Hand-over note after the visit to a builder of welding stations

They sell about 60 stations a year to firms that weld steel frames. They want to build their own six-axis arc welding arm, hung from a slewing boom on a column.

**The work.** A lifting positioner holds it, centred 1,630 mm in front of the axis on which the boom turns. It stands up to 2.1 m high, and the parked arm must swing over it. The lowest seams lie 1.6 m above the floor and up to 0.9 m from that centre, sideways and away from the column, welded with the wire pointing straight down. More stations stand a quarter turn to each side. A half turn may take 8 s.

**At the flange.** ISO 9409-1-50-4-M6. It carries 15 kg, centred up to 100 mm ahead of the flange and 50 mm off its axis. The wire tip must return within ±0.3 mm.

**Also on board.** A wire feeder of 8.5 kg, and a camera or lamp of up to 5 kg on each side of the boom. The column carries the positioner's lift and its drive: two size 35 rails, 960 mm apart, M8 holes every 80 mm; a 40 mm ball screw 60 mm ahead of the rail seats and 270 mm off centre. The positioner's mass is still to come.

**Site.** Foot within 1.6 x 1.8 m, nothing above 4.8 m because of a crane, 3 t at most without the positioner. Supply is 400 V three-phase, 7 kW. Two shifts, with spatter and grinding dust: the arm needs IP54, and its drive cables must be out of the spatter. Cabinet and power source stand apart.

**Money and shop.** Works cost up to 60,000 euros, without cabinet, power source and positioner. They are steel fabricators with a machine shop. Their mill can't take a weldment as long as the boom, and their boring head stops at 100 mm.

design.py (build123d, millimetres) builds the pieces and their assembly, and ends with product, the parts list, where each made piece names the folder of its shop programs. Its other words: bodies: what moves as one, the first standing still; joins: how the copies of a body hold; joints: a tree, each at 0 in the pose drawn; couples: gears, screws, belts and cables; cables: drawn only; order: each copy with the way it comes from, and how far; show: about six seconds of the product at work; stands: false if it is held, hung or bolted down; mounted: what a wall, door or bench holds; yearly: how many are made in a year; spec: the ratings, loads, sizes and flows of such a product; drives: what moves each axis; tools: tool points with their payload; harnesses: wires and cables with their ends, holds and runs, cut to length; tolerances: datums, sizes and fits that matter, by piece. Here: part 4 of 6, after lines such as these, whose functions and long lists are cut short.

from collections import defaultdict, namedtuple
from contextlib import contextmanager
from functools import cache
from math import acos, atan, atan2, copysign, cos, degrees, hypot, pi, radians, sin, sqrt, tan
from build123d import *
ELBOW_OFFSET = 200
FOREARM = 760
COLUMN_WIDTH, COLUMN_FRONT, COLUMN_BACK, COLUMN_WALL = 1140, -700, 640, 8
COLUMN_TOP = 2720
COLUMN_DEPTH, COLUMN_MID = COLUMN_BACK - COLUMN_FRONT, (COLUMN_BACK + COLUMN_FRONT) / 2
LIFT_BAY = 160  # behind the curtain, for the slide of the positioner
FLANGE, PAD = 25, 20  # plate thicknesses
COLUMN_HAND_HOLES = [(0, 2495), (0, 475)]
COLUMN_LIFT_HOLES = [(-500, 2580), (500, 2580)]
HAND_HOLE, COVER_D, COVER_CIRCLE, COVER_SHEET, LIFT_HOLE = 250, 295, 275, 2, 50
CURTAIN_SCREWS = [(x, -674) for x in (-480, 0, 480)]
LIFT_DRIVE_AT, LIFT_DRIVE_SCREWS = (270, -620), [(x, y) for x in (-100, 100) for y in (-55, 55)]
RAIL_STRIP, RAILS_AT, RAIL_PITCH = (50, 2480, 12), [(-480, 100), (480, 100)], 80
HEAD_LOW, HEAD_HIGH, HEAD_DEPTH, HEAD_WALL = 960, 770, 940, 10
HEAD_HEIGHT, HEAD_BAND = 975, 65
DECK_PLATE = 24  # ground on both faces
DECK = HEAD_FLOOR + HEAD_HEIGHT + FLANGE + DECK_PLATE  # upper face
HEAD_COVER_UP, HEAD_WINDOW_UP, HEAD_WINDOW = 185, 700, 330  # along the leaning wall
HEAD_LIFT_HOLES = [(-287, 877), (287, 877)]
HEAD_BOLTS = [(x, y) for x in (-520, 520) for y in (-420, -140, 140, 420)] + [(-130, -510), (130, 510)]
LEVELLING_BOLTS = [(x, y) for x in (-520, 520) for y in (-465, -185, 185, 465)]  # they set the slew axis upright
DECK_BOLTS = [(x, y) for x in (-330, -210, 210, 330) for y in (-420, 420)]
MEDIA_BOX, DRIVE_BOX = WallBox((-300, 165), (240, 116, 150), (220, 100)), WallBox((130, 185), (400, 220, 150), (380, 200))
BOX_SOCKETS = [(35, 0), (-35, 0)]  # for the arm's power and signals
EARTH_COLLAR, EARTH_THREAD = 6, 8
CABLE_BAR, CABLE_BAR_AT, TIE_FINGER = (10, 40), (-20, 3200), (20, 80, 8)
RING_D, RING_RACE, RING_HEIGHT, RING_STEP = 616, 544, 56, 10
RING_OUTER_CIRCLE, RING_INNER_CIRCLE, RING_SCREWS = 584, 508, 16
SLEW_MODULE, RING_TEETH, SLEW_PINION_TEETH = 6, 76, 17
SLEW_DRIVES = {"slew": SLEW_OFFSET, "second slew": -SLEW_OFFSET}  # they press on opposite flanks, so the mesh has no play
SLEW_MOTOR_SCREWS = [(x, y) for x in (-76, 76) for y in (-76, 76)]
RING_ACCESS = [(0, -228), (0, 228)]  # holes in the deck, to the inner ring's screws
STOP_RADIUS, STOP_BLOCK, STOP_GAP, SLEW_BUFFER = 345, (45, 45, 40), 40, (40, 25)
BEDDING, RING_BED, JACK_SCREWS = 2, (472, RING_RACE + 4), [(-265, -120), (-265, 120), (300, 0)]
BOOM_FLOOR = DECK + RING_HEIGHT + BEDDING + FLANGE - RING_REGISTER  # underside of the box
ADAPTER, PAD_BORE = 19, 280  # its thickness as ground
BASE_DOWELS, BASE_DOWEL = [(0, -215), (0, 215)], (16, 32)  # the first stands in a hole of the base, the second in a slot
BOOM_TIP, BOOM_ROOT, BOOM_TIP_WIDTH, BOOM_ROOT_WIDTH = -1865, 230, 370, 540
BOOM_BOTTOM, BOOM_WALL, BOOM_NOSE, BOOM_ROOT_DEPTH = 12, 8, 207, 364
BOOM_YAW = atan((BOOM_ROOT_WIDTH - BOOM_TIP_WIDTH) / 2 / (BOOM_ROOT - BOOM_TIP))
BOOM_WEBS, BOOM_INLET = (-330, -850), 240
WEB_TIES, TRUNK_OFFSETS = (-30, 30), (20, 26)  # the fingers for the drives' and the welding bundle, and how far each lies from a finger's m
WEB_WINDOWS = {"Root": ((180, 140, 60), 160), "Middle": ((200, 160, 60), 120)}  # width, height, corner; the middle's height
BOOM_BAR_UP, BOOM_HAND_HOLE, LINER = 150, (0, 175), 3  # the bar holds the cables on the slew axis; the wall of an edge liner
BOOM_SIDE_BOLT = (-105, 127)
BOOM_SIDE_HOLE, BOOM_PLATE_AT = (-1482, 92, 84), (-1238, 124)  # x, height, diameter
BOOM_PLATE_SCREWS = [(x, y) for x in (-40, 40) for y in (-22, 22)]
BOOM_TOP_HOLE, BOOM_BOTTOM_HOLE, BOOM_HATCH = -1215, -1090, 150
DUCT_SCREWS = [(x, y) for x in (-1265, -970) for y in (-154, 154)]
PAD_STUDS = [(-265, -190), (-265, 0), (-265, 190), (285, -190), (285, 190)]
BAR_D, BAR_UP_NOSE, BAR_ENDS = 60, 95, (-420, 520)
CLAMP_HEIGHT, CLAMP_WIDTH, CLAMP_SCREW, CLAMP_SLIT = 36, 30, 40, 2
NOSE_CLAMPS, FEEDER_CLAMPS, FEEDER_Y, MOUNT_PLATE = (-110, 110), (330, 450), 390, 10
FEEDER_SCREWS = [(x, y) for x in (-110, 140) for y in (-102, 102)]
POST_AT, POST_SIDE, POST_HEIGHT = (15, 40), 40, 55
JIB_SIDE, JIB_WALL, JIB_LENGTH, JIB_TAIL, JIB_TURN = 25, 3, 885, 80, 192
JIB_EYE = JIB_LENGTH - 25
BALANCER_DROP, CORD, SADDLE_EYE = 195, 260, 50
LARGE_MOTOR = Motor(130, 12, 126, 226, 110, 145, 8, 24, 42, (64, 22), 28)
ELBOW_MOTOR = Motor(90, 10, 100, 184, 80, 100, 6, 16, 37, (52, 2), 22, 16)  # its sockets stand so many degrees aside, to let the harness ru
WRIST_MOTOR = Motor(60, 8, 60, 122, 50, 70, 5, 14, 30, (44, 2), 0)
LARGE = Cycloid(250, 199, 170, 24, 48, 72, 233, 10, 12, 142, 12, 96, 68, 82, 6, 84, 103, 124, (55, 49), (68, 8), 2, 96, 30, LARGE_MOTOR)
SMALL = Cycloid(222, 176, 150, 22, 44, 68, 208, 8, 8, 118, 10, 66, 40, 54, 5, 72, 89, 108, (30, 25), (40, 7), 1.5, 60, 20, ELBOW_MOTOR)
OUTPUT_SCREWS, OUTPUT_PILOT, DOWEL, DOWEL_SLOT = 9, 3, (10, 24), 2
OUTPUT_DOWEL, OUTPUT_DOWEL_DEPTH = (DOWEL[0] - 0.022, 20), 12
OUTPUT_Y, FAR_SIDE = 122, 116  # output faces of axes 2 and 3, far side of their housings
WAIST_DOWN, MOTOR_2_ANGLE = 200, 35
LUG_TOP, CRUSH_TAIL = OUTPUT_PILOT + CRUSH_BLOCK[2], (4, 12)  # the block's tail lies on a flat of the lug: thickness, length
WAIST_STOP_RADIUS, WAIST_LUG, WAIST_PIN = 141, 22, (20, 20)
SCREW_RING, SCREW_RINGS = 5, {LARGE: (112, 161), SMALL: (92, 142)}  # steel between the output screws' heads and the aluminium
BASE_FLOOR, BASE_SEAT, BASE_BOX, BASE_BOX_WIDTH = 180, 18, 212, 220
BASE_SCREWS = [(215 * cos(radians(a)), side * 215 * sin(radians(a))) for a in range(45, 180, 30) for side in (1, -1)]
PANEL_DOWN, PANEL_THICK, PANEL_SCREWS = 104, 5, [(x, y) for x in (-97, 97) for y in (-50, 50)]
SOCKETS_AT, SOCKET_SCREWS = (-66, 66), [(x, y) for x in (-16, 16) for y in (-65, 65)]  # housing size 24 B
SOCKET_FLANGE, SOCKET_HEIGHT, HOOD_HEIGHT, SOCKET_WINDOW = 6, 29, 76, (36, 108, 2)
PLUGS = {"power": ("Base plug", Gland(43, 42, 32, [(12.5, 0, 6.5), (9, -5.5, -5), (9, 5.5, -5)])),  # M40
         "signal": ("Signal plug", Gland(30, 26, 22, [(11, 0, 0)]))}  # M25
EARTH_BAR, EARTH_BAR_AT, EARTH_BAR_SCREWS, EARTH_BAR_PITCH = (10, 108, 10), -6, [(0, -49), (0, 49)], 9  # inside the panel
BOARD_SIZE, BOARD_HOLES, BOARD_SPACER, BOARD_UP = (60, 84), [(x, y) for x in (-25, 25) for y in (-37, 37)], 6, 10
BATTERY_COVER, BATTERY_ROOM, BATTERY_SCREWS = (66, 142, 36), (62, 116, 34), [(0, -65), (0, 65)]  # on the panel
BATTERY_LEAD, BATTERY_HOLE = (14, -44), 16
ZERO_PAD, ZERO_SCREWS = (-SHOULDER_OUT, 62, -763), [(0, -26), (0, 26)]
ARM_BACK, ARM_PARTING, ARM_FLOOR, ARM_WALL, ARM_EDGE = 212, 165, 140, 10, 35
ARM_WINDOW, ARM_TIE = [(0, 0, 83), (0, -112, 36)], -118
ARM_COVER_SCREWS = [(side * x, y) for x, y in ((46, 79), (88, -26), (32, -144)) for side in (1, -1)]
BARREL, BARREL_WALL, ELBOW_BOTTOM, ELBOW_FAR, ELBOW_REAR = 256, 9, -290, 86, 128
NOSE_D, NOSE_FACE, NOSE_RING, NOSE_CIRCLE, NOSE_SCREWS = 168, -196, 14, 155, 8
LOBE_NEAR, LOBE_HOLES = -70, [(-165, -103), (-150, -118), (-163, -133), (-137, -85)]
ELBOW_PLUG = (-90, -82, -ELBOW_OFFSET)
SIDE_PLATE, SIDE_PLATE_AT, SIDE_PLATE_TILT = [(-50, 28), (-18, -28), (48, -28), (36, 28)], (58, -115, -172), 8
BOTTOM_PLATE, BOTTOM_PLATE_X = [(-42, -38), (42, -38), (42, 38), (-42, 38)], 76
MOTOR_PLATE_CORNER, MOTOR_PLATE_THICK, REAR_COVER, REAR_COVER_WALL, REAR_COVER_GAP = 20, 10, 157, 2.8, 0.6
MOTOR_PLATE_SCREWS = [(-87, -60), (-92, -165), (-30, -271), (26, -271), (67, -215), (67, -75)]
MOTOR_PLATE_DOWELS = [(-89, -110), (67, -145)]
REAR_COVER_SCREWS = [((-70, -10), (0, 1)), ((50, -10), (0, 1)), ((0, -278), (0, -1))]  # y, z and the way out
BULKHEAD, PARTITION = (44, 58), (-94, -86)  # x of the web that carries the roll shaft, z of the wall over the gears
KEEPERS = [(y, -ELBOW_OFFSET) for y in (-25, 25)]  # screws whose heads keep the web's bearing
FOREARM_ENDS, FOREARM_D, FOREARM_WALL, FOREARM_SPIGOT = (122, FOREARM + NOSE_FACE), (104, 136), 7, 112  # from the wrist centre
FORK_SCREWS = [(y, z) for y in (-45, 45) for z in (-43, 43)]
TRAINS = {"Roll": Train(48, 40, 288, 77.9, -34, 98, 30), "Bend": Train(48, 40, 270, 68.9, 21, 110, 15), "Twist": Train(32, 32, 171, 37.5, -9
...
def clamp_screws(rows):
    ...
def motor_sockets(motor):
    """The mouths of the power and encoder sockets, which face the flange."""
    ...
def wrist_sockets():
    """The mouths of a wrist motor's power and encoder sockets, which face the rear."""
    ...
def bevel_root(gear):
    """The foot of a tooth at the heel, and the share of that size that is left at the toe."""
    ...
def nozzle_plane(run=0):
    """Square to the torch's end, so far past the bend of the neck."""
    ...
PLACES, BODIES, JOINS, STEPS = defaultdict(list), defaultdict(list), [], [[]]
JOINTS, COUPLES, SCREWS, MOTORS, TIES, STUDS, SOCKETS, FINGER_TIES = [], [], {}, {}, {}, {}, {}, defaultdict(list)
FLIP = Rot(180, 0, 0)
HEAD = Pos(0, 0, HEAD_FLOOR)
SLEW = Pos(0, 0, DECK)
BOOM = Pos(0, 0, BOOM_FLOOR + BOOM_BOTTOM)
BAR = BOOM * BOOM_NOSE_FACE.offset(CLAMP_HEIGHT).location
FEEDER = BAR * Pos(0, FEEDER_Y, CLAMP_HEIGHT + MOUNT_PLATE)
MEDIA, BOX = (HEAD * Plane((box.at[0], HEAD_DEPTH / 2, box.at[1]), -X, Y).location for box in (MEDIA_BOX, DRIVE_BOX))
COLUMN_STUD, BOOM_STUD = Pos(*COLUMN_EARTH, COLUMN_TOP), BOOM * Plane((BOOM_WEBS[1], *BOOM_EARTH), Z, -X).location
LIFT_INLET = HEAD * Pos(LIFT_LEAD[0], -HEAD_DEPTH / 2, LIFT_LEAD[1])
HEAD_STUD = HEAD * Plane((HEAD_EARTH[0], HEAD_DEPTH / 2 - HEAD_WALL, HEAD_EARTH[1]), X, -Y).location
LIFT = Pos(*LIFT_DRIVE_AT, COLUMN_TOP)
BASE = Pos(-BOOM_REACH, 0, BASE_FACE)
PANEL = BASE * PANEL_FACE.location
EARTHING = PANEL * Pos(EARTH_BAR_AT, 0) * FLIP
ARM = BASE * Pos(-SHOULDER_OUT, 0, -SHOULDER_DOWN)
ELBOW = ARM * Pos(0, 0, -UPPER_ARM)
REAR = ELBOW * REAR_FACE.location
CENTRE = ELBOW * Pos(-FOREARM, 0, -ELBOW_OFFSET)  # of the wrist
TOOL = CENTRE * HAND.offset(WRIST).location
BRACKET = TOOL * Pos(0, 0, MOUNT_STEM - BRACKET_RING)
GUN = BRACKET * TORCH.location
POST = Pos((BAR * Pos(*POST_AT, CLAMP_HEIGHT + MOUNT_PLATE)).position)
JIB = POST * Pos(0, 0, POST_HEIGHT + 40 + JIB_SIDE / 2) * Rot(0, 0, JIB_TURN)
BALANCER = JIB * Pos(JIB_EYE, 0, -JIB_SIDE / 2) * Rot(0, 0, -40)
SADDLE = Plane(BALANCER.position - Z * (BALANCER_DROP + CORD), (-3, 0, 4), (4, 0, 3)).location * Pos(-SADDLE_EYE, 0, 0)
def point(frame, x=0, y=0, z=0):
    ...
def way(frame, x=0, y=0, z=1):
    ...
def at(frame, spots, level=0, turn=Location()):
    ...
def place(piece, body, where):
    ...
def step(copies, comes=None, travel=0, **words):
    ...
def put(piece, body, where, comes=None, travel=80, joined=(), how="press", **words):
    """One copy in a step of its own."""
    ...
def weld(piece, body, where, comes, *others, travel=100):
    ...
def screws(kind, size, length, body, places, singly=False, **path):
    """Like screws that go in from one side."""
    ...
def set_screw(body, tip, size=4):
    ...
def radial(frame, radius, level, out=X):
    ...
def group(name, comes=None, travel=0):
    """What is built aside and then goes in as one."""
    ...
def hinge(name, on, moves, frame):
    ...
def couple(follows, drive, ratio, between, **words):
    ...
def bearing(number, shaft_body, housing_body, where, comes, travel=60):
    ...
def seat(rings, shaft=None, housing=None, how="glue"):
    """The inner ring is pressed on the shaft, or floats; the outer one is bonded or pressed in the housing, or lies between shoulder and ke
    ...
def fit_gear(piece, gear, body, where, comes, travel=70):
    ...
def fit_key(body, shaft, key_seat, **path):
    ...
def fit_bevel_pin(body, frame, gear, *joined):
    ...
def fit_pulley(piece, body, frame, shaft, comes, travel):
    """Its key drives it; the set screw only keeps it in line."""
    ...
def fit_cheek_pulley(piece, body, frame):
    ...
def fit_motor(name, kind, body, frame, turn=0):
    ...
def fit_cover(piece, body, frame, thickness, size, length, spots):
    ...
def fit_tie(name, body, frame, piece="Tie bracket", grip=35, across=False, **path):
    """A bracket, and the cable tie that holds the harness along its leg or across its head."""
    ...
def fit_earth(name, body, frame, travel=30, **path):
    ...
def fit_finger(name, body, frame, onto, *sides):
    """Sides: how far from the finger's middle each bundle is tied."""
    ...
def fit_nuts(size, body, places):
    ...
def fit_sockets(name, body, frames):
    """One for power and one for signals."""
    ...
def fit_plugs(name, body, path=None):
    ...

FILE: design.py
def fit_cycloid(name, joint, frame, housing, body, output):
    """Seal, reducer with its centre gear, and motor with its pinion, into a housing."""
    size, kind, back = ("Large", "Large", way(frame * FLIP)) if joint is LARGE else ("Small", "Elbow", way(frame * FLIP))
    put(f"{size} tube seal", body, frame * Pos(0, 0, joint.floor), back, 130, [housing])
    with group(f"{name} reducer", back, 130):
        case, carrier, hub = (place(f"{size} reducer {part}", on, frame) for part, on in (("case", body), ("output", output), ("input", f"{name} input")))
        step([case, carrier, hub])
        gear = put(f"{size} centre gear", f"{name} input", frame * Pos(0, 0, joint.gear), way(frame))
        screws("Cap screw", joint.hub_screw, 20, f"{name} input", at(frame, circle_of(joint.hub_circle, 4), joint.gear + 8))
        put("Dowel 10x20", output, frame * Pos(*dowel_spot(joint), OUTPUT_DOWEL_DEPTH - OUTPUT_DOWEL[1]), back, 30, [carrier], "glue")
    screws("Button screw", 6, 10, body, [vent(Plane(frame), joint).location])  # out while grease is pumped in
    spots = case_spots(joint)
    bolt, long = joint.case_screw, 50 if joint is LARGE else 45
    if name == "waist":
        put("Waist ring", body, frame * Pos(0, 0, 5), back)
        screws("Cap screw", bolt, long, body, at(frame, spots, 5 + WAIST_SINK, FLIP))
    else:
        put(f"{size} stop dog", body, frame * Pos(0, 0, joint.front) * Rot(0, 0, 180 / joint.case_count) * FLIP, back, 60)
        screws("Cap screw", bolt, long, body, at(frame, spots[:1], LUG_TOP + 1, FLIP))
        screws("Countersunk screw", bolt, long, body, at(frame, [spots[1], spots[-1]], LUG_TOP + 1, FLIP))
        screws("Cap screw", bolt, long - 10, body, at(frame, spots[2:-1], joint.front, FLIP))
    motor, mesh = frame * Pos(motor_offset(joint), 0, joint.motor_face) * FLIP * Rot(0, 0, 0 if name == "shoulder" else 180), 180 / joint.pinion
    with group(f"{name} motor", way(frame), 330):
        step(fit_motor(name, kind, body, motor, mesh))
        pinion = fit_gear(f"{kind} pinion", PINIONS[joint], f"{name} rotor", motor * Pos(0, 0, PINION_GAP) * Rot(0, 0, mesh), back)
    screws("Cap screw", joint.motor.screw, 25 if joint is LARGE else 20, body, at(motor, circle_of(joint.motor.circle, 4), -joint.motor.thick, FLIP))
    hinge(f"{name} input", body, f"{name} input", frame * Pos(0, 0, joint.length))
    couple(f"{name} input", name, REDUCTION[joint], [hub, carrier], unit=True)
    couple(f"{name} rotor", f"{name} input", joint.teeth / joint.pinion, [pinion, gear])


def fit_link(body, joint, frame, thickness, ring=None):
    """Screws a link to a reducer's output."""
    under = SCREW_RING if ring else 0
    if ring:
        put(ring, body, frame * Pos(0, 0, -thickness - under), way(frame * FLIP), 90)
    screws("Cap screw", joint.out_screw, 40 + under, body, at(frame, output_spots(joint), -thickness - under, FLIP))


def build_column():
    with group("column"):
        foot = put("Column foot", "stand", Pos(0, COLUMN_MID, 0))
        walls = [weld("Column wall", "stand", Plane((0, y, FLANGE), X, -Y).location, Z, foot) for y in (COLUMN_BACK, COLUMN_FRONT + LIFT_BAY)]
        for where in at(PLACES["Column wall"][1], RAILS_AT, COLUMN_WALL):
            weld("Rail strip", "stand", where, -Y, walls[1])
        faces = [Plane((side * COLUMN_WIDTH / 2, COLUMN_MID, FLANGE), Y * side, X * side).location for side in (-1, 1)]
        sides = [weld("Column side", "stand", face * Pos(0, 0, -COLUMN_WALL), way(face), foot, *walls) for face in faces]
        weld("Column top", "stand", Pos(0, 0, COLUMN_TOP - PAD), Z, *walls, *sides)
    for face, side in zip(faces, sides):
        for frame in at(face, COLUMN_HAND_HOLES):
            fit_cover("Round cover", "stand", frame, COVER_SHEET, 6, 10, cover_screws())
        for frame in at(face, COLUMN_LIFT_HOLES):
            put("Hole cap", "stand", frame, way(face), 20, [side])
    case = Pos(0, CURTAIN_SCREWS[0][1], COLUMN_TOP - PAD)
    step([place(piece, "stand", case) for piece in ("Curtain case", "Curtain", "Curtain wiper")], -Y, 150)
    screws("Cap screw", 8, 30, "stand", at(Location(), CURTAIN_SCREWS, COLUMN_TOP))
    fit_earth("column", "stand", COLUMN_STUD)


def build_head():
    front = HEAD * Plane.XZ.offset(HEAD_DEPTH / 2).location
    with group("head", Z, 100):
        foot = put("Head foot", "stand", Pos(0, 0, COLUMN_TOP))
        sides = [weld("Head left side", "stand", HEAD, Z, foot), weld("Head right side", "stand", HEAD * Rot(0, 0, 180), Z, foot)]
        back = weld("Head back", "stand", front * Pos(0, 0, -HEAD_DEPTH), Y, foot, *sides)
        bar = weld("Cable bar", "stand", Plane((CABLE_BAR_AT[0], 0, CABLE_BAR_AT[1]), X, Y).location, -Y, back)
        for y, offset in zip(WEB_TIES, TRUNK_OFFSETS):
            fit_finger("bar", "stand", Plane((CABLE_BAR_AT[0], y, CABLE_BAR_AT[1] + CABLE_BAR[1] / 2), Z, X).location, bar, offset)
        face = weld("Head front", "stand", front * Pos(0, 0, -HEAD_WALL), -Y, foot, bar, *sides)
        weld("Head frame", "stand", HEAD * Pos(0, 0, HEAD_HEIGHT), Z, back, face, *sides)
    screws("Bolt", 20, 45, "stand", at(HEAD, HEAD_BOLTS))
    for k, where in enumerate(at(HEAD, LEVELLING_BOLTS), 1):
        with group(f"levelling bolt {k}", Z, 30):
            screws("Bolt", 16, 80, "stand", [where * Pos(0, 0, 80 - FLANGE)])
            put("Nut M16", "stand", where, -Z, 50)
    for frame in at(front, HEAD_LIFT_HOLES):
        put("Hole cap", "stand", frame, -Y, 20, [face])
    fit_earth("head", "stand", HEAD_STUD, path=[[0, -200, 0], [-150, 0, 0], [0, 0, 800]])
    put("Head grommet", "stand", LIFT_INLET * Plane.XZ.location, -Y, 20, [face])
    put("Media box", "stand", MEDIA, Y)
    with group("connection box", Y, 80):
        put("Connection box", "stand", BOX)
        fit_sockets("box", "stand", at(BOX, BOX_SOCKETS, 0, FLIP))
    screws("Button screw", 6, 12, "stand", at(MEDIA, box_screws(MEDIA_BOX), 4) + at(BOX, box_screws(DRIVE_BOX), 4))
    fit_plugs("box", "stand", path=[[0, -200, 0], [0, 0, 950]])


def close_head():
    under = Pos(0, 0, BOOM_FLOOR)
    put("Cable duct", "boom", under, -Z, 240)
    screws("Button screw", 6, 10, "boom", at(under, DUCT_SCREWS, -COVER_SHEET, FLIP))
    fit_cover("Dark round cover", "stand", HEAD * Plane.XZ.offset(HEAD_DEPTH / 2).location * Pos(0, HEAD_COVER_UP), COVER_SHEET, 6, 10, cover_screws())
    fit_cover("Round cover", "stand", HEAD * leaning_face().location * Pos(0, HEAD_COVER_UP), COVER_SHEET, 6, 10, cover_screws())
    fit_cover("Boom end cover", "boom", BOOM * Plane.YZ.offset(BOOM_ROOT).location * Pos(*BOOM_HAND_HOLE), COVER_SHEET, 6, 10, cover_screws())
    put("Lift drive", "stand", LIFT, -Y, 250)
    screws("Cap screw", 12, 35, "stand", at(LIFT, LIFT_DRIVE_SCREWS, 16))

def build_boom():
    stop_level = DECK + STOP_BLOCK[1] / 2
    with group("boom", Z, 520):
        bottom = put("Boom bottom", "boom", Pos(0, 0, BOOM_FLOOR))
        webs = [weld(piece, "boom", BOOM * Plane.YZ.offset(x).location, Z, bottom)
                for piece, x in zip(("Boom end", "Boom root web", "Boom middle web"), (BOOM_ROOT - BOOM_WALL, *BOOM_WEBS))]
        window, height = WEB_WINDOWS["Middle"]
        for y, offset in zip(WEB_TIES, TRUNK_OFFSETS):
            fit_finger("web", "boom", BOOM * Plane((BOOM_WEBS[1], y, height - window[1] / 2 - LINER - TIE_FINGER[2] / 2), -X, Z).location, webs[2], offset)
        near, far = (BOOM * Pos(BOOM_TIP, side * BOOM_TIP_WIDTH / 2) * Rot(0, 0, side * degrees(BOOM_YAW)) * Plane.XZ.location for side in (-1, 1))
        sides = [weld("Boom side", "boom", near * Pos(0, 0, -BOOM_WALL), -Y, bottom, *webs), weld("Boom side", "boom", far, Y, bottom, *webs)]
        bar = weld("Boom cable bar", "boom", BOOM * Plane((0, 0, BOOM_BAR_UP), X, Y).location, Z, *sides, travel=250)
        fit_finger("axis", "boom", BOOM * Plane((0, 0, BOOM_BAR_UP - CABLE_BAR[1] / 2), -Z, X).location, bar, -TRUNK_OFFSETS[0], TRUNK_OFFSETS[1])
        top = weld("Boom top", "boom", BOOM, Z, bottom, *sides, travel=400)
        weld("Boom pad", "boom", BASE * Pos(0, 0, ADAPTER + BEDDING), -Z, bottom)
        foot = weld("Boom foot", "boom", Pos(0, 0, BOOM_FLOOR - FLANGE), -Z, bottom)
        weld("Stop block", "boom", Plane((-STOP_RADIUS, STOP_BLOCK[2] / 2, BOOM_FLOOR - FLANGE - STOP_BLOCK[1] / 2), X, Y).location, -Z, foot)
        put("Bottom grommet", "boom", Pos(0, 0, BOOM_FLOOR) * FLIP, -Z, 60, [bottom])
        put("Ring bedding", "boom", Pos(0, 0, BOOM_FLOOR - FLANGE), joined=[foot], how="glue", in_place="poured")
        ring = [place("Slewing ring gear", "boom", SLEW), place("Slewing ring outer", "stand", SLEW)]
        step(ring, -Z, 80)
        screws("Cap screw", 12, 50, "boom", at(SLEW, circle_of(RING_INNER_CIRCLE, RING_SCREWS), RING_STEP + 13, FLIP))
        for port in RING_NIPPLES:
            put("Grease nipple", "stand", SLEW * port.location, port.z_dir, 30)
        with group("deck", -Z, 100):
            deck = put("Deck", "stand", SLEW * Pos(0, 0, -DECK_PLATE))
            faces = [Plane((side * STOP_RADIUS, STOP_BLOCK[2] / 2 + STOP_GAP + SLEW_BUFFER[1], stop_level), X, -Y).location for side in (-1, 1)]
            for face in faces:
                weld("Buffer block", "stand", face, Z, deck)
            for face in faces:
                put("Slew buffer", "stand", face, -Y, 40)
            put("Deck grommet", "stand", SLEW, Z, 60, [deck])
            step([place("Proximity switch", "stand", where) for where in at(SLEW, switch_spots())], -Z, 50)
            for where in at(SLEW, ring_dowels(), -2 * DOWEL[1] / 3):
                put("Dowel 10x24", "stand", where, Z, 30, [deck])
            for where in at(SLEW, RING_ACCESS, -DECK_PLATE, FLIP):
                put("Boom cap", "stand", where, -Z, 20, [deck])
        screws("Cap screw", 12, 45, "stand", at(SLEW, circle_of(RING_OUTER_CIRCLE, RING_SCREWS), -DECK_PLATE, FLIP))
        for name, x in SLEW_DRIVES.items():
            motor = SLEW * Pos(x, 0, -DECK_PLATE)
            lean = degrees(backlash(SLEW_MODULE) / (SLEW_MODULE * SLEW_PINION_TEETH / 2))  # onto its flank
            mesh = lean if x > 0 else 180 - lean
            with group(f"{name} drive", -Z, 120):
                step(fit_motor(name, "Slew gear", "stand", motor, mesh))
                pinion = fit_gear("Slew pinion", SLEW_PINION, f"{name} rotor", motor * Pos(0, 0, 19) * Rot(0, 0, mesh), Z)
            screws("Cap screw", 12, 40, "stand", at(motor, SLEW_MOTOR_SCREWS, -18, FLIP))
            couple(f"{name} rotor", "slew", RING_TEETH / SLEW_PINION_TEETH, [pinion, ring[0]])
    step([place("Stud M16x80", "stand", where) for where in at(SLEW, DECK_BOLTS, 80 - DECK_PLATE - FLANGE)], Z, 52)
    fit_nuts(16, "stand", at(SLEW, DECK_BOLTS))
    for (name, (size, up)), x, web in zip(WEB_WINDOWS.items(), BOOM_WEBS, webs[1:]):
        put(f"{name} web grommet", "boom", BOOM * Plane((x, 0, up), Y, -X).location, joined=[web],
            path=[[-100, 0, 0], [-100, 0, height - up], [BOOM_BOTTOM_HOLE + 200 - x, 0, 0], [0, 0, -300]])
    fit_earth("boom", "boom", BOOM_STUD, path=[[-220, 0, 0], [0, 0, -200]])
    put("Hatch grommet", "boom", BOOM * HATCH.location, HATCH.z_dir, 30, [top])
    put("Outlet grommet", "boom", Pos(BOOM_BOTTOM_HOLE, 0, BOOM_FLOOR) * FLIP, -Z, 60, [bottom])
    for face, side in zip((near, far * FLIP), sides):
        up = way(face, 0, 1, 0)[2]
        put("Boom cap", "boom", face * Pos(along_side(BOOM_SIDE_HOLE[0]), up * BOOM_SIDE_HOLE[1]), way(face), 20, [side])
        plate = face * Pos(along_side(BOOM_PLATE_AT[0]), up * BOOM_PLATE_AT[1])
        put("Boom side plate", "boom", plate, way(face), 20)
        screws("Bolt", 8, 16, "boom", [*at(plate, BOOM_PLATE_SCREWS, 8), face * Pos(along_side(BOOM_SIDE_BOLT[0]), up * BOOM_SIDE_BOLT[1])])


def build_hand():
    hand, swing = CENTRE * HAND.location, put("Swing body", "swing", CENTRE)
    pinion = put("Flange bevel gear", "flange", hand, path=[[20, 0, 0], [0, -60, 0]])
    put("Mitre shim", "flange", hand * Pos(0, 0, FLANGE_BEVEL.back), -X)
    rear = bearing(32904, "flange", "swing", hand * Pos(0, 0, FLANGE_BEARINGS[0]), -X)  # the two stand back to back, their cups on the circlips
    for where in (Pos(0, 0, NECK_LAND[0] - NECK_CLIP), Pos(0, 0, FLANGE_BEARINGS[1]) * FLIP):
        put("Circlip 37", "swing", hand * where, -X, 50, [swing], "snap")
    put("Bearing spacer", "flange", hand * Pos(0, 0, FLANGE_BEARINGS[0] + TAPER_WIDTH), -X)
    front = bearing(32904, "flange", "swing", hand * Pos(0, 0, FLANGE_BEARINGS[1]), -X)
    put("Flange seal", "swing", hand * Pos(0, 0, NECK_END - 5), -X, 20, [swing])
    flange = put("Tool flange", "flange", hand * Pos(0, 0, FLANGE_START), -X, 110)
    for rings in (rear, front):
        seat(rings, flange, swing, "press")
    fit_key("flange", hand * Pos(0, 0, FLANGE_START), MITRE_KEY, path=[[34, 0, 0], [0, -60, 0]])
    root, shrink = bevel_root(FLANGE_BEVEL)
    toe = hand * Pos(0, 0, root.Z * shrink) * FLIP
    put("Mitre washer", "flange", toe, path=[[8, 0, 0], [0, -60, 0]])
    screws("Cap screw", 8, 20, "flange", [toe * Pos(0, 0, 4)], path=[[26, 0, 0], [0, -60, 0]])  # clamps gear, cones and spacer
    screws("Set screw", DRUM_PLUG, 10, "swing", [hand * Pos(0, 0, 0.5 - DRUM_D / 2) * FLIP])  # grease plug
    put("Drum seal", "swing", CENTRE * CHEEKS["Bend"].offset(DRUM_WIDTH / 2 - DRUM_SEAL[2]).location, Y, 20, [swing])
    support = bearing("J09008", "forearm", "swing", CENTRE * CHEEKS["Twist"].offset(SLEEVE_START).location, -Y, 20)
    seat(support, housing=swing)
    return pinion, support


def fit_gear_set(name, output):
    """A strain wave gear set between its output bearing and its input shaft's bearings. The shim under it sets its depth in the fork."""
    cheek, wave = CENTRE * CHEEKS[name].location, f"{name.lower()} input"
    out, inward, crown = way(cheek), way(cheek * FLIP), None
    put("Reducer shim", "forearm", cheek * Pos(0, 0, SET_SEAT), out, 30)
    with group(f"{name.lower()} reducer", out, 70):
        hub = put("Bend hub" if name == "Bend" else "Crown hub", output, cheek * Pos(0, 0, HUB_START))
        if name == "Twist":
            with group("crown", inward, 30):
                crown = put("Crown bevel gear", output, cheek, joined=[hub])
                for key in CROWN_KEYS:
                    fit_key(output, cheek, key)
        seat(bearing(6900, wave, output, cheek * Pos(0, 0, WAVE_START), out, 20), housing=crown or hub, how="press")
        seat(bearing("CRBS708", output, "forearm", cheek * Pos(0, 0, OUTPUT_BEARING), out, 30), hub)
        sleeve = put("Reducer sleeve", "forearm", cheek * Pos(0, 0, SLEEVE_START), inward, 40)
        put("Clamp ring", "forearm", cheek * Pos(0, 0, HUB_FACE), out, 30)
        put("Clamp washer", output, cheek * Pos(0, 0, HUB_FACE), out, 30)
        cup = put("Flexspline", output, cheek, out, 30)
        screws("Cap screw", 4, 14, output, at(cheek, circle_of(CUP_CIRCLE, CUP_SCREWS), CUP_BOSS))
        put("Circular spline", "forearm", cheek, out, 30)
        put("Reducer shim", "forearm", cheek * Pos(0, 0, SPLINE[1]), out, 30)
        with group(f"{name.lower()} wave generator", out, 40):
            shaft = put("Wave shaft", wave, cheek * Pos(0, 0, WAVE_START))
            generator = put("Wave generator", wave, cheek, out, 30, [shaft])
            screws("Button screw", 4, 6, wave, at(cheek, circle_of(WAVE_CIRCLE, 4), WAVE_WEB[1]))
            # The bearing is pressed into the plate by its outer ring, then onto the shaft by its inner ring, with a sleeve through the plate's bore.
            with group(f"{name.lower()} bearing plate", out, 30):
                plate = put("Bearing plate", "forearm", cheek * Pos(0, 0, PLATE_START))
                seat(bearing(6000, wave, "forearm", cheek * Pos(0, 0, PLATE_START), inward, 30), shaft, plate, "press")
        fit_key(wave, cheek * Pos(0, 0, WAVE_START), PULLEY_KEYS["Wave"], path=[[2.5, 0, 0], list(CHEEKS[name].z_dir * 20)])
        pulley = fit_cheek_pulley("Wave pulley", wave, cheek)
    screws("Cap screw", 4, 25, "forearm", at(cheek, spline_screws(), FORK_WIDTH / 2))
    hinge(wave, "forearm", wave, cheek * Pos(0, 0, PLATE_START))
    couple(wave, "bend" if name == "Bend" else "crown", -REDUCTION[name], [generator, cup], unit=True)
    return pulley, sleeve, crown


def build_wrist():
    fork, bevels, pulleys = put("Wrist fork", "forearm", CENTRE), {}, {}
    with group("hand", -X, 130):
        pinion, support = build_hand()
    pulleys["Bend"], *_ = fit_gear_set("Bend", "swing")
    screws("Cap screw", 4, 14, "swing", at(CENTRE * CHEEKS["Bend"].location, drum_screws(), DRUM_FLOOR, FLIP))
    pulleys["Twist"], sleeve, crown = fit_gear_set("Twist", "crown")
    JOINS.append([support[0], sleeve, "glue"])
    for name, piece in (("Twist", "Twist bevel gear"), ("Bend", "Bend cross bevel gear")):
        cheek, gear, body = CENTRE * CHEEKS[name].location, CROSS_BEVELS[name], f"{name.lower()} cross shaft"
        frame = cheek * Pos(APEX[name], 0) * Rot(0, 0, 180 / gear.teeth)
        bevels[name] = put(piece, body, frame, path=[list(CHEEKS[name].z_dir * -4), [80, 0, 0]])
        put("Cross shim", "forearm", frame * Pos(0, 0, gear.back - SHIM), way(cheek), 40)  # sets the gear's mounting distance
        with group(body, way(cheek), 60):
            shaft = put(f"{name} cross shaft", body, frame * Pos(0, 0, CROSS_START[name]))
            seat(bearing(6000, body, "forearm", frame * Pos(0, 0, gear.back), way(cheek * FLIP), 30), shaft)
            put(f"{name} cross spacer", "forearm", frame * Pos(0, 0, gear.back + 8), way(cheek), 40)
            seat(bearing(6000, body, "forearm", frame * Pos(0, 0, CROSS_BEARING), way(cheek), 30), shaft)
            put("Pulley spacer", body, frame * Pos(0, 0, CROSS_CLIP - SHIM), way(cheek), 20)
            fit_key(body, frame * Pos(0, 0, CROSS_START[name]), PULLEY_KEYS[name])
        put("Cross shim", "forearm", frame * Pos(0, 0, CROSS_CLIP - SHIM), way(cheek), 20)  # takes up the circlip's play
        put("Circlip 26", "forearm", frame * Pos(0, 0, CROSS_CLIP), way(cheek), 20, [fork], "snap")
        fit_bevel_pin(body, frame, gear, shaft, bevels[name])  # the gear's back lies on the inner ring
        belt = put(f"{name} cheek belt", "forearm", cheek * Pos(0, 0, PULLEY_Y), way(cheek), 20)
        driver = fit_cheek_pulley("Cross pulley", body, frame)
        face = cheek * Pos(0, 0, FORK_WIDTH / 2)
        put("Tension roller", "forearm", *at(face, roller_screw(name)), way(cheek), 20)
        screws("Button screw", 5, 16, "forearm", at(face, roller_screw(name), 7))
        fit_cover("Cheek cover", "forearm", face, CHEEK_COVER - CHEEK_SINK, 4, 20, CHEEK_SCREWS)
        fit_cover("Wrist strip", "forearm", face * Pos(0, 0, CHEEK_COVER), 2, 4, 25, STRIP_SCREWS)
        for where in at(face, CHEEK_PLUGS, CHEEK_COVER):
            put("Cheek plug", "forearm", where, way(cheek), 10, [f"Cheek cover-{len(PLACES['Cheek cover'])}"])
        hinge(body, "forearm", body, frame * Pos(0, 0, CROSS_BEARING))
        couple(body, f"{name.lower()} input", 1, [driver, pulleys[name]], belt=belt)
    hinge("crown", "swing", "crown", CENTRE * CHEEKS["Twist"].offset(CROWN.back).location)  # its angle counts from the swing body
    couple("crown", "twist", -1, [crown, pinion])
    return bevels


def build_forearm():
    nose, along = ELBOW * NOSE.location, CENTRE * Plane((0, 0, 0), Y, X).location
    unit = [place("Roll reducer case", "elbow", nose), place("Roll reducer output", "forearm", nose), place("Roll wave generator", "roll shaft", nose)]
    step(unit)
    with group("roll shaft", X, 80):
        tail = nose * Pos(0, 0, NOSE_FACE - TRAINS["Roll"].face)
        outer = put("Roll shaft", "roll shaft", tail)
        fit_key("roll shaft", tail, ROLL_KEYS[1])
        # This bearing halves the bend shaft's span, so that it doesn't whirl.
        seat(bearing(6802, "bend shaft", "roll shaft", tail * Pos(0, 0, ROLL_SHAFT_LENGTH - 5), -X, 20), housing=outer)
    set_screw("roll shaft", radial(nose, 15, WAVE_SCREW, -X))
    put("Nose ring", "elbow", nose, -X, 30)
    screws("Cap screw", 5, 55, "elbow", at(nose, circle_of(ROLL_CASE_CIRCLE, ROLL_SCREWS, 0), -ROLL_LENGTH, FLIP))
    forearm = put("Forearm", "forearm", CENTRE, -X, 40)
    screws("Cap screw", 6, 55, "forearm", at(nose, circle_of(ROLL_OUT_CIRCLE, ROLL_SCREWS), -ROLL_LENGTH, FLIP))
    gears = {name: along * Pos(0, 0, apex) for name, apex in APEX.items()}
    with group("bend shaft", -X, 850):
        front = tube = put("Bend shaft", "bend shaft", along * Pos(0, 0, BEND_SHAFT_FRONT))
        put("Needle bearing", "bend shaft", along * Pos(0, 0, BEND_SHAFT_FRONT), -X, 20, [front])
        # With the one in the bend pulley, the bearings leave the twist shaft spans of 212, 210 and 345, which whirl at 12000 rpm.
        for start, piece in zip(MUFF_FRONTS, ("Bend middle shaft", "Bend tail shaft")):
            with group(f"muff of the {piece.lower()}", X, 40):
                muff = put("Shaft muff", "bend shaft", along * Pos(0, 0, start), joined=[tube])
                bearing(688, "twist shaft", "bend shaft", along * Pos(0, 0, start + MUFF_GRIP), -X, 40)
            tube = put(piece, "bend shaft", along * Pos(0, 0, start + MUFF_LENGTH - MUFF_GRIP), X, 40, [muff])
        with group("front bearing", -X, 70):
            carrier = put("Bearing disc", "forearm", along * Pos(0, 0, DISC_FRONT), joined=[forearm])
            seat(bearing(6902, "bend shaft", "forearm", along * Pos(0, 0, DISC_BEARING), -X, 30), front)
            put("Disc shim", "forearm", along * Pos(0, 0, DISC_BEARING - SHIM), -X, 30)  # takes up the end play
            put("Circlip 28", "forearm", along * Pos(0, 0, DISC_BEARING - SHIM) * FLIP, -X, 30, [carrier], "snap")
        put("Bevel shim", "bend shaft", gears["Bend"] * Pos(0, 0, BEND_BEVEL.back), -X, 60)
        fit_key("bend shaft", along * Pos(0, 0, BEND_SHAFT_FRONT), BEND_KEY, path=[[0, 2.5, 0], [-50, 0, 0]])
        drivers = {"Bend": put("Bend bevel gear", "bend shaft", gears["Bend"], -X, 60)}
        set_screw("bend shaft", radial(gears["Bend"], BEND_BEVEL.bore / 2, BEND_BEVEL.pin, -X))
    with group("twist shaft", -X, 850):
        inner = put("Twist shaft", "twist shaft", along * Pos(0, 0, TWIST_SHAFT_FRONT))
        bearing("AXK0821", "twist shaft", "bend shaft", along * Pos(0, 0, THRUST_FRONT), -X, 30)  # takes the gear's thrust
        put("Twist shim", "twist shaft", along * Pos(0, 0, THRUST_FRONT - SHIM), -X, 30)  # sets its mounting distance
        drivers["Twist"] = put("Twist bevel gear", "twist shaft", gears["Twist"], -X, 30)
        fit_bevel_pin("twist shaft", gears["Twist"], TWIST_BEVEL, inner, drivers["Twist"])
    seat(bearing(6802, "bend shaft", "roll shaft", along * Pos(0, 0, FOREARM + TRAINS["Roll"].face - 5), X), housing=outer)
    with group("wrist", -X, 80):
        bevels = build_wrist()
    screws("Cap screw", 6, 25, "forearm", at(along, FORK_SCREWS, FOREARM_ENDS[0] + 14), singly=True)
    hinge("roll shaft", "elbow", "roll shaft", along * Pos(0, 0, FOREARM + BULKHEAD[1]))
    couple("roll shaft", "roll", -REDUCTION["Roll"], [unit[2], unit[1]], unit=True)
    for name in APEX:
        low = name.lower()
        hinge(f"{low} shaft", "forearm", f"{low} shaft", along * Pos(0, 0, FOREARM_ENDS[0]))
        couple(f"{low} shaft", f"{low} cross shaft", -1, [drivers[name], bevels[name]])


def build_elbow():
    housing, along = put("Elbow housing", "elbow", ELBOW), ELBOW * Plane((0, 0, -ELBOW_OFFSET), Z, X).location
    fit_tie("axis 3", "elbow", ELBOW * ELBOW_TIE.location, "Long tie bracket", 95)
    fit_cycloid("elbow", SMALL, ELBOW * JOINT_3.location, housing, "elbow", "upper arm")
    rings = bearing(6806, "roll shaft", "elbow", along * Pos(0, 0, BULKHEAD[1] - 7), X, 130)
    screws("Button screw", 5, 10, "elbow", at(ELBOW * Plane.YZ.location, KEEPERS, BULKHEAD[1]))
    with group("forearm", -X, 360):
        build_forearm()
    seat(rings, "Roll shaft-1", housing)
    screws("Cap screw", 5, 20, "elbow", at(ELBOW * NOSE.location, circle_of(NOSE_CIRCLE, NOSE_SCREWS), NOSE_RING - 6), singly=True)
    pulleys, belts = {}, {}
    for (name, train), shaft, key in zip(TRAINS.items(), ("Roll shaft", "Bend tail shaft", "Twist shaft"), (ROLL_KEYS[0], TAIL_KEY, TWIST_KEY)):
        body, frame = f"{name.lower()} shaft", along * Pos(0, 0, train.face - PULLEY_WIDTH)  # the set screw faces the bottom window
        fit_key(body, PLACES[shaft][0], key)
        pulleys[name] = fit_pulley(f"{name} pulley", body, frame, train.shaft, X, 120)
        if name == "Bend":  # the twist pulley is set against this bearing with its shaft drawn back, so that it has no end play
            seat(bearing(688, "twist shaft", body, along * Pos(0, 0, LAST_STEADY), X), housing=pulleys[name], how="press")
        belts[name] = put(f"{name} motor belt", "elbow", frame * Rot(0, 0, -train.angle), X, 120)
    seat(bearing(607, "twist shaft", "elbow", along * Pos(0, 0, ELBOW_REAR), X), "Twist shaft-1")  # its outer ring floats in the motor plate
    with group("motor plate", X, 120):
        put("Motor plate", "elbow", REAR)
        fit_tie("motor plate", "elbow", REAR * Pos(*PLATE_TIE, MOTOR_PLATE_THICK))
        fit_earth("elbow", "elbow", REAR * Pos(*PLATE_EARTH, MOTOR_PLATE_THICK))
    screws("Cap screw", 5, 16, "elbow", at(REAR, MOTOR_PLATE_SCREWS, MOTOR_PLATE_THICK))
    for where in at(REAR, MOTOR_PLATE_DOWELS, MOTOR_PLATE_THICK, FLIP):  # reamed together once the twist shaft runs free
        put("Dowel 4x22", "elbow", where, X, 30, [housing])
    for name, train in TRAINS.items():
        low, motor = name.lower(), REAR * Pos(*motor_spot(train), motor_level(train)) * Rot(0, 0, SOCKET_SIDES[name]) * FLIP
        with group(f"{low} motor", X, 90):
            step(fit_motor(low, "Wrist", "elbow", motor))
            hub = motor * Pos(0, 0, MOTOR_GAP - MOTOR_HUB[1])
            driver = fit_pulley(f"{name} motor pulley", f"{low} rotor", hub, WRIST_MOTOR.shaft, -X, 40)
        corners = at(motor, circle_of(WRIST_MOTOR.circle, 4), -WRIST_MOTOR.thick, FLIP)
        step([place("Washer M4", "elbow", where) for where in corners], X, 130)
        screws("Cap screw", 4, 16, "elbow", [where * Pos(0, 0, 0.8) for where in corners])  # once the motor is slid out against its belt
        couple(f"{low} rotor", f"{low} shaft", -train.teeth / train.driver, [driver, pulleys[name]], belt=belts[name])
    screws("Set screw", 8, 8, "elbow", at(ELBOW * Plane.XZ.offset(-LOBE_NEAR).location, LOBE_HOLES, -1))  # blanking plugs
    put("Grease nipple", "elbow", ELBOW * ELBOW_NIPPLE.location, Z, 20)
    screws("Button screw", 8, 10, "elbow", [ELBOW * Plane(ELBOW_PLUG, X, -Y).location])  # inspection plug
    for piece, face, spots in (("Elbow side plate", SIDE_FACE, SIDE_PLATE), ("Elbow bottom plate", BOTTOM_FACE, BOTTOM_PLATE)):
        fit_cover(piece, "elbow", ELBOW * face.location, 2, 4, 8, spots)

def build_arm():
    housing = put("Shoulder housing", "shoulder", BASE)
    fit_tie("neck", "shoulder", BASE * SHOULDER_TIES[0].location, "Long tie bracket", 95, path=[[0, 0, -5], [80, 0, 0], [0, 0, -300]])
    fit_tie("shoulder", "shoulder", BASE * SHOULDER_TIES[1].location)
    fit_cycloid("waist", LARGE, BASE * JOINT_1.location, housing, "shoulder", "boom")
    fit_cycloid("shoulder", LARGE, BASE * JOINT_2.location, housing, "shoulder", "upper arm")
    for port in SHOULDER_NIPPLES:
        put("Grease nipple", "shoulder", BASE * port.location, port.z_dir, 30)
    fit_cover("Zero plate", "shoulder", BASE * ZERO_FACE.location, 3, 5, 10, ZERO_SCREWS)
    with group("base", Z, 160):
        base = put("Base", "boom", BASE)
        mouth = BASE * JOINT_1.offset(TUBE_START).location
        tube = put("Large cable tube", "boom", mouth, -Z, 40, [base], "glue")
        put("Tube grommet", "boom", mouth * FLIP, Z, 200, [tube])
        fit_earth("base", "boom", BASE * BASE_EARTH.location, 160)
        fit_earth("inner", "boom", BASE * BASE_INNER_EARTH.location, 200)
        fit_tie("base", "boom", BASE * BASE_TIE.location, "Long tie bracket", 95)
    fit_link("boom", LARGE, BASE * JOINT_1.location, WAIST_DOWN - BASE_FLOOR)
    ring = PLACES["Waist ring"][0]
    with group("stop pin", X, 40):
        put("Stop sleeve", "shoulder", ring * Pos(WAIST_STOP_RADIUS, 0) * FLIP, Z, 30, [put("Stop pin", "shoulder", ring)])
    screws("Cap screw", 8, 30, "shoulder", [ring * PIN_SEAT.offset(PIN_GRIP).location])
    with group("upper arm", Y, 160):
        link = put("Upper arm", "upper arm", ARM)
        for name, hub, joint, size in (("shoulder", HUB_2, LARGE, "Large"), ("elbow", HUB_3, SMALL, "Small")):
            put(f"{size} cable tube", "upper arm", ARM * hub.offset(TUBE_START).location, -Y, 40, [link], "glue")
            for where in (ARM * plane.location for plane in crush_blocks(name)):
                put("Stop pad", "upper arm", where, -Y, 20, [put("Crush block", "upper arm", where, way(where, 1, 0, 0), 40)], "glue")
                screws("Button screw", 4, 12, "upper arm", [where * tail_seat().offset(CRUSH_TAIL[0]).location])
        fit_earth("upper arm", "upper arm", ARM * ARM_WINDOWS[0].location * Pos(*ARM_EARTH, ARM_FLOOR - ARM_BACK), 90)
        for name, window in zip(("arm top", "arm bottom"), ARM_WINDOWS):
            fit_tie(name, "upper arm", ARM * window.location * Pos(-14, ARM_TIE, ARM_FLOOR - ARM_BACK) * Rot(0, 0, 180), grip=48, across=True)
    fit_link("upper arm", LARGE, ARM * HUB_2.location, ARM_FLOOR - OUTPUT_Y, "Large screw ring")
    with group("elbow", -Y, 150):
        build_elbow()
    fit_link("upper arm", SMALL, ARM * HUB_3.location, ARM_FLOOR - OUTPUT_Y, "Small screw ring")
    with group("connector panel", X, 60):
        put("Connector panel", "boom", PANEL)
        fit_sockets("base", "boom", at(PANEL, [(x, 0) for x in SOCKETS_AT], PANEL_THICK))
        put("Earth bar", "boom", EARTHING, -X, 30)  # on a bare patch of the panel
        screws("Cap screw", 4, 14, "boom", at(EARTHING, EARTH_BAR_SCREWS, EARTH_BAR[2]))
        put("Battery grommet", "boom", PANEL * Pos(*BATTERY_LEAD, PANEL_THICK), X, 20, ["Connector panel-1"])
        board = PANEL * Pos(0, BOARD_UP, PANEL_THICK + BOARD_SPACER)
        step([place("Board spacer", "boom", where) for where in at(board, BOARD_HOLES, -BOARD_SPACER)], X, 50)
        put("Battery board", "boom", board, X, 50)
        screws("Cap screw", 3, 12, "boom", at(board, BOARD_HOLES, 1.6))
    screws("Button screw", 6, 16, "boom", at(PANEL, PANEL_SCREWS, PANEL_THICK))
    put("Battery cover", "boom", PANEL * Pos(0, 0, PANEL_THICK), X, 50)
    screws("Cap screw", 4, 10, "boom", at(PANEL, BATTERY_SCREWS, PANEL_THICK + SOCKET_FLANGE))
    for window in ARM_WINDOWS:
        fit_cover("Arm cover", "upper arm", ARM * window.location, 3, 5, 10, ARM_COVER_SCREWS)
    put("Plate grommet", "elbow", REAR * Pos(*PLATE_HOLE_AT, MOTOR_PLATE_THICK), X, 140, ["Motor plate-1"])
    put("Rear cover", "elbow", REAR, X, 170)
    for spot, out in REAR_COVER_SCREWS:
        screws("Button screw", 4, 10, "elbow", [REAR * Plane((*spot, MOTOR_PLATE_THICK / 2), z_dir=out).offset(REAR_COVER_WALL + 0.35).location])


def hang_arm():
    step([place("Stud M20x80", "boom", where) for where in at(BASE, PAD_STUDS, PAD + BEDDING + ADAPTER - 81, FLIP)], -Z, 30)
    with group("adapter", -Z, 80):
        adapter = put("Adapter plate", "boom", BASE)
        for where in at(BASE, BASE_DOWELS, -BASE_DOWEL[1] / 2):
            put("Dowel 16x32", "boom", where, -Z, 50, [adapter])
        screws("Set screw", 12, 20, "boom", at(BASE, JACK_SCREWS, ADAPTER + BEDDING - 20, FLIP))
    fit_nuts(20, "boom", at(BASE, PAD_STUDS, 0, FLIP))
    put("Pad bedding", "boom", BASE * Pos(0, 0, ADAPTER), joined=["Boom pad-1", adapter], how="glue", in_place="poured")
    with group("arm", -Z, 100):
        build_arm()
    screws("Cap screw", 16, 35, "boom", at(BASE, BASE_SCREWS, -BASE_SEAT, FLIP), singly=True)
    fit_plugs("base", "boom")


def fit_clamp(y, comes, travel):
    put("Bar clamp", "boom", BAR * Plane((0, y, 0), X, -Y).location, comes, travel, ["Star bar-1"], "clamp")


def build_welding_gear():
    out = way(BAR)
    for y in NOSE_CLAMPS:
        fit_clamp(y, out, 40)
    put("Star bar", "boom", BAR * Plane((0, BAR_ENDS[0], 0), X, Y).location, Y, 700)
    with group("post", out, 60):
        foot = put("Post foot", "boom", BAR * Pos(0, 0, CLAMP_HEIGHT))
        weld("Jib hub", "boom", POST * Pos(0, 0, POST_HEIGHT), Z, weld("Jib post", "boom", POST, Z, foot))
    screws("Cap screw", 8, 90, "boom", at(BAR, clamp_screws(NOSE_CLAMPS), CLAMP_HEIGHT + MOUNT_PLATE))
    for y in FEEDER_CLAMPS:
        fit_clamp(y, Y, 240)
    put("Feeder plate", "boom", FEEDER * Pos(0, 0, -MOUNT_PLATE), out, 30)
    screws("Cap screw", 8, 80, "boom", at(BAR, clamp_screws(FEEDER_CLAMPS), -CLAMP_HEIGHT, FLIP))
    put("Wire feeder", "boom", FEEDER, out, 60)
    put("Feeder outlet", "boom", FEEDER, way(FEEDER * OUTLET.location), 30)
    screws("Bolt", 8, 16, "boom", at(FEEDER, FEEDER_SCREWS, 8))
    put("Jib", "boom", JIB, Z, 40)
    for x, side in ((0, -1), (JIB_EYE, 1)):  # screw and nut clamp through these
        put("Jib spacer", "boom", JIB * Pos(x, 0, JIB_WALL - JIB_SIDE / 2), way(JIB, side, 0, 0), 100)
    screws("Cap screw", 12, 45, "boom", [JIB * Pos(0, 0, JIB_SIDE / 2)])
    put("Balancer", "boom", BALANCER, -Z, 50)
    put("Nut M8", "boom", BALANCER * Pos(0, 0, JIB_SIDE), Z, 20)
    put("Hose saddle", "saddle", SADDLE, -Z, 50)
    JOINTS.append({"name": "balancer", "type": "cord", "on": "boom", "moves": "saddle", "at": point(BALANCER, z=-BALANCER_DROP),
                   "axis": [0, 0, -1], "range": [60 - CORD, 2000 - CORD], "holds_by": "load"})
    put("Dowel 6x16", "flange", TOOL * Pos(TOOL_CIRCLE / 2, 0, -10), -X, 20, ["Tool flange-1"])
    with group("torch mount", -X, 40):
        put("Collision mount", "flange", TOOL)
        bracket = put("Torch bracket", "flange", BRACKET, X, 50)
        put("Dowel 4x12", "flange", GUN * Pos(*TORCH_PIN, -TORCH_CLAMP / 2 - 5), way(GUN * FLIP), 20, [bracket])
        screws("Cap screw", 5, 25, "flange", at(BRACKET, circle_of(MOUNT_CIRCLE, 4), 6, FLIP))
    screws("Cap screw", 6, 20, "flange", at(TOOL, circle_of(TOOL_CIRCLE, 4), 9))
    torch = [place("Torch body", "flange", GUN), place("Hose sleeve", "flange", GUN)]
    step(torch, way(GUN * FLIP), 80)
    JOINS.append([bracket, torch[0], "clamp"])
    screws("Cap screw", 6, 20, "flange", [GUN * Plane((TORCH_LUG[0], 2 - TORCH_LUG[1] / 2, 0), X, -Y).location])
    put("Torch nut", "flange", GUN * Pos(0, 0, TORCH_CLAMP / 2), way(GUN), 60)
    step([place("Torch neck", "flange", GUN), place("Neck insulator", "flange", GUN * Pos(0, 0, INSULATOR[0]))], way(GUN), 60)
    nozzle = GUN * nozzle_plane(NOZZLE_AT).location
    put("Contact tip", "flange", nozzle, way(nozzle), 20)
    put("Gas nozzle", "flange", nozzle, way(nozzle), 100)


hinge("slew", "stand", "boom", SLEW * Pos(0, 0, RING_HEIGHT / 2))
hinge("waist", "boom", "shoulder", BASE * JOINT_1.offset(LARGE.front).location * FLIP)
hinge("shoulder", "shoulder", "upper arm", BASE * JOINT_2.offset(LARGE.front).location * FLIP)
hinge("elbow", "upper arm", "elbow", ELBOW * JOINT_3.offset(SMALL.front).location * FLIP)
hinge("roll", "elbow", "forearm", ELBOW * NOSE.location * FLIP)
hinge("bend", "forearm", "swing", CENTRE * CHEEKS["Bend"].location)
hinge("twist", "swing", "flange", CENTRE * HAND.offset(FLANGE_BEARINGS[1]).location)
build_column()
build_head()
build_boom()
hang_arm()
build_welding_gear()
close_head()

# ---------------------------------------------------------------- wiring
# The cabinet and the power source stand apart and plug into the connection box and the media box. The cabinet holds the fuses, and
# its stop button cuts all drives.
#   Drives: one 400 V servo amplifier each, U V W and earth. Lift, axes 1 and 2 7 A, each slew motor and axis 3 3.6 A, axes 4 to 6 1.5 A;
#   three times that at peak. Power and signals never share a plug. The slew motors run as master and slave, 100 N m against each other
#   at the pinions, and their brakes close before that torque is taken off.
#   Brakes: 24 V from the brake relays, 0.9 A at most each; they close without current.
#   Encoders: 5 V, 0.15 A and an RS-485 pair from each amplifier. 3.6 V keeps the turn counts: the arm's from the battery board,
#   those of slew and lift from the cabinet's battery.
#   Earth: in every plug it lies on the leading contact that is bonded to the shell. A wire each goes from the box's earth rail to the studs
#   on column, head, boom and the arm's base; and from the bar in the base to both inserts, each motor, the casting and upper arm, and from there to the elbow.
#   Slew limit switches: 24 V, on two inputs of the safety controller.
#   Welding: current, filler wire, gas, water and the 42 V control cable run to the feeder, and on through the hose pack to the torch.
#   The current returns from the work to the power source.
#   The collision mount's break contact and the gas nozzle's sensing voltage go through the hose pack and the control cable to the cabinet.
AXES = {"waist": ("AWG16", 7, 0.9), "shoulder": ("AWG16", 7, 0.9), "elbow": ("AWG18", 3.6, 0.7),
        "roll": ("AWG22", 1.5, 0.3), "bend": ("AWG22", 1.5, 0.3), "twist": ("AWG22", 1.5, 0.3)}  # wire, motor and brake amps
PHASES, BRAKE, EARTH = {"U": "black", "V": "brown", "W": "grey"}, {"BRAKE+": "red", "BRAKE-": "blue"}, "green-yellow"
M23_PINS, SMALL_PINS, BRAKE_PINS = "126", "123", "45"  # of U V W: an M23 insert counts 1, 2, earth, 4, 5, 6; M17 and M12 inserts 1 to 5 and earth
ENCODER, BACKUP = {"5V": "brown", "0V": "white", "D+": "green", "D-": "yellow"}, {"BAT+": "pink", "BAT-": "grey"}
TORCH_CORES = {"CRASH_A": "brown", "CRASH_B": "blue", "SENSE": "grey"}
SWITCH = {"24V": ("1", "brown"), "GND": ("3", "blue"), "OUT": ("2", "white")}  # of a break contact, IEC 60947-5-2


def end(copy, plug, frame, spot, out=(0, 0, 1), **words):
    return {"on": copy, "by": plug, "at": point(frame, *spot), "out": way(frame, *out), **words}


def motor_ends(name, motor, frame, copy=None, **words):
    return {f"{name} {use}": end(copy or MOTORS[name][0][0], plug, frame * mouth, (0, 0, 0), keyed=f"coded insert, ring marked {name}", **words)
            for use, plug, mouth in zip(("power", "encoder"), ("M17 6" if motor is ELBOW_MOTOR else "M23 6", "M17 8"), motor_sockets(motor))}


def earth_end(name, out):
    copy, frame = STUDS[name]
    return end(copy, "ring M6", frame, (0, 0, EARTH_COLLAR), out, row=way(frame))


def via(frame, *spots):
    return [point(frame, *spot) for spot in spots]


def braided(*route):
    return {"via": list(route), "cover": "braid"}


def breakout(frame, spot, along):
    return {"at": point(frame, *spot), "along": way(frame, *along)}


def hood_end(name, use):
    frame, socket, plug = SOCKETS[name, use]
    return end(socket, "heavy-duty 64", frame, (0, 0, SOCKET_HEIGHT + HOOD_HEIGHT + PLUGS[use][1].height), drawn=plug, amps=16, keyed="coding pins")


def circuits(name):
    """For an axis, the phases, brake and encoder as (net, pin at the base, pin at the motor, colour, amps)."""
    axis, (amps, brake) = list(AXES).index(name), AXES[name][1:]
    return [[(f"{net}_{axis + 1}", str(first + k), pins[k], colour, load) for k, (net, colour) in enumerate(cores.items())]
            for cores, first, pins, load in ((PHASES, 5 * axis + 1, M23_PINS if axis < 2 else SMALL_PINS, amps),
                                             (BRAKE, 5 * axis + 4, BRAKE_PINS, brake), (ENCODER, 4 * axis + 1, "1234", 0.15))]


def arm_harness():
    ends = {"battery": {"board": "Battery board-1", "ref": "J1"}}
    for use, x in zip(PLUGS, SOCKETS_AT):
        ends[use] = end("Connector panel-1", "heavy-duty 64", PANEL, (x, 0, PANEL_THICK - 14), (0, 0, -1),
                        drawn=SOCKETS["base", use][1], amps=16, keyed="coding pins")
    ends["earth bar"] = end("Earth bar-1", "ferrule", EARTHING, (0, 0, EARTH_BAR[2]), row=[0, 0, 1], pitch=EARTH_BAR_PITCH)
    wires, cables = [], []
    for axis, name in enumerate(AXES):
        frame, (phases, brake, encoder) = MOTORS[name][1], circuits(name)
        power, signal = f"{name} power", f"{name} encoder"
        if axis < 3:
            ends.update(motor_ends(name, ELBOW_MOTOR if name == "elbow" else LARGE_MOTOR, frame, fitted_in_place=name == "elbow"))
        else:
            ends.update({use: end(MOTORS[name][0][0], plug, frame, spot, (0, 0, -1), keyed=f"coded insert, ring marked {name}")
                         for use, plug, spot in zip((power, signal), ("M12 power 6", "M12 8"), wrist_sockets())})  # coding M, 630 V
        for cores, size in ((phases, AXES[name][0] + " PTFE 600 V"), (brake, "AWG22 PTFE 600 V")):
            wires += [[net, f"power.{a}", f"{power}.{b}", f"{size} {colour}", amps] for net, a, b, colour, amps in cores]
        wires.append(["PE", f"earth bar.{axis + 1}", f"{power}.PE", f"{AXES[name][0]} PTFE 600 V {EARTH}"])
        backup = [(f"BAT{axis + 1}", str(2 * axis + 1), "5", "pink", 0.001), ("GND", str(2 * axis + 2), "6", "grey", 0.001)]
        cables += [{"kind": "1x2x0.14 screened robot cable", "d": 2.9, "from": source, "to": signal, "cores": pair}  # screened from the phases
                   for source, pair in (("signal", encoder[:2]), ("signal", encoder[2:]), ("battery", backup))]
    ends.update({f"{name} earth": earth_end(name, out) for name, out in (("inner", (1, 2, 0)), ("upper arm", (0, 1, 0)), ("elbow", (-1, -2, 0)))})
    wires += [["PE", f"earth bar.{pin}", to, f"{size} PTFE 600 V {EARTH}"] for pin, (to, size) in enumerate(
        (("power.PE", "AWG14"), ("signal.PE", "AWG16"), ("inner earth.1", "AWG14"), ("upper arm earth.1", "AWG16")), len(AXES) + 1)]
    wires.append(["PE", "upper arm earth.1", "elbow earth.1", f"AWG18 PTFE 600 V {EARTH}"])
    # In the joints the wires lie loose in a braid. They are tied with each axis at the middle of its range, so the elbow twists them
    # 145 degrees each way, over the 226 mm that lie along its axis.
    holds = {**TIES, "inlet": breakout(BASE, (85, 0, -45), (-1, 0, 0)), "axis 1": breakout(BASE, (2, 0, -460), (0, 0, -1)),
             "elbow": breakout(ELBOW, (60, -68, -57), (4, 3, -1)),
             "panel": {"by": "Battery grommet-1", **breakout(PANEL, (*BATTERY_LEAD, PANEL_THICK / 2), (0, 0, 1))},
             "grommet": {"by": "Plate grommet-1", "after": "Plate grommet-1", **breakout(REAR, (*PLATE_HOLE_AT, MOTOR_PLATE_THICK / 2), (0, 0, 1))}}
    runs = [["power", 160, "inlet"], ["signal", 160, "inlet"], ["battery", 80, *via(PANEL, (20, -15, 33)), "panel", 180, "inlet"],
            ["earth bar", 160, "inlet"], ["inner earth", 320, *via(BASE, (-10, 55, -155), (90, 50, -130)), "earth bar"],
            ["upper arm earth", 145, *via(ARM, (5, 170, -65)), "arm top"],
            ["elbow earth", 155, *via(REAR, (25, -85, 40), (0, -70, 80)), "motor plate"],
            ["inlet", 120, *via(BASE, (25, 0, -42)), "base"],
            braided("base", 370, *via(BASE, (0, 0, -185), (0, 0, -250)), "neck", 42, "axis 1"),
            braided("axis 1", 285, *via(BASE, (10, -40, -490), (30, -72, -440), (42, -55, -368)), "waist power"),
            braided("axis 1", 270, *via(BASE, (10, 40, -495), (30, 76, -440), (42, 52, -385)), "waist encoder"),
            braided("axis 1", 160, *via(BASE, (-8, -15, -505), (-45, -55, -515)), "shoulder power"),
            braided("axis 1", 185, *via(BASE, (-12, -15, -500), (-60, -55, -480)), "shoulder encoder"),
            braided("axis 1", 435, *via(BASE, (-8, -25, -540), (-60, -65, -605), (-140, -90, -640), (-215, -92, -618)), "shoulder"),
            braided("shoulder", 340, *via(ARM, (0, 60, 0), (0, 140, -4), (-2, 182, -50)), "arm top"),
            braided("arm top", 320, "arm bottom"),
            braided("arm bottom", 385, *via(ELBOW, (2, 186, 45), (0, 145, 0), (0, 70, 0), (0, 0, 0)), "axis 3"),
            braided("axis 3", 135, *via(ELBOW, (0, -105, -14), (22, -108, -33), (50, -88, -50)), "elbow", 85, "grommet", 44, "motor plate"),
            braided("elbow", 155, *via(ELBOW, (75, -35, -40), (58, -20, -12), (38, -35, 3)), "elbow encoder"),
            braided("elbow", 205, *via(ELBOW, (45, -30, -58), (-15, -18, -45), (-36, -35, -5)), "elbow power")]
    for name, lengths, route in (("roll", (150, 155), [(-25, -72, 118)]), ("bend", (165, 165), [(12, -72, 128)]),
                                 ("twist", (290, 305), [(-20, -90, 138), (-30, -130, 143)])):
        runs += [braided("motor plate", length, *via(REAR, *route), f"{name} {use}") for use, length in zip(("power", "encoder"), lengths)]
    return {"name": "Arm", "after": "Button screw M6x16-4", "ends": ends, "holds": holds, "runs": runs, "wires": wires, "cables": cables}


def trunk(k, lengths, *inlet):
    """The ties and the way of a bundle from its box, up through the slewing ring and along the boom. It is tied on the slew axis in
    head and boom, with the boom at the middle of its range: the stretch between takes the twist, and the rest lies still."""
    y, over = WEB_TIES[k], ([(-45, -5, 175), (-130, -15, 205)], [(26, 0, 170), (-25, 10, 250), (-150, 25, 235)])[k]
    return ({name: ties[k] for name, ties in FINGER_TIES.items()},
            [{"via": ["box", lengths[0], *via(HEAD, *inlet), "bar"], "cover": "ties"}, ["bar", lengths[1], "axis"],
             {"via": ["axis", lengths[2], *via(BOOM, *over, (BOOM_WEBS[0], y, 150), (BOOM_WEBS[1] + 100, y, 70)), "web"], "cover": "ties"}])
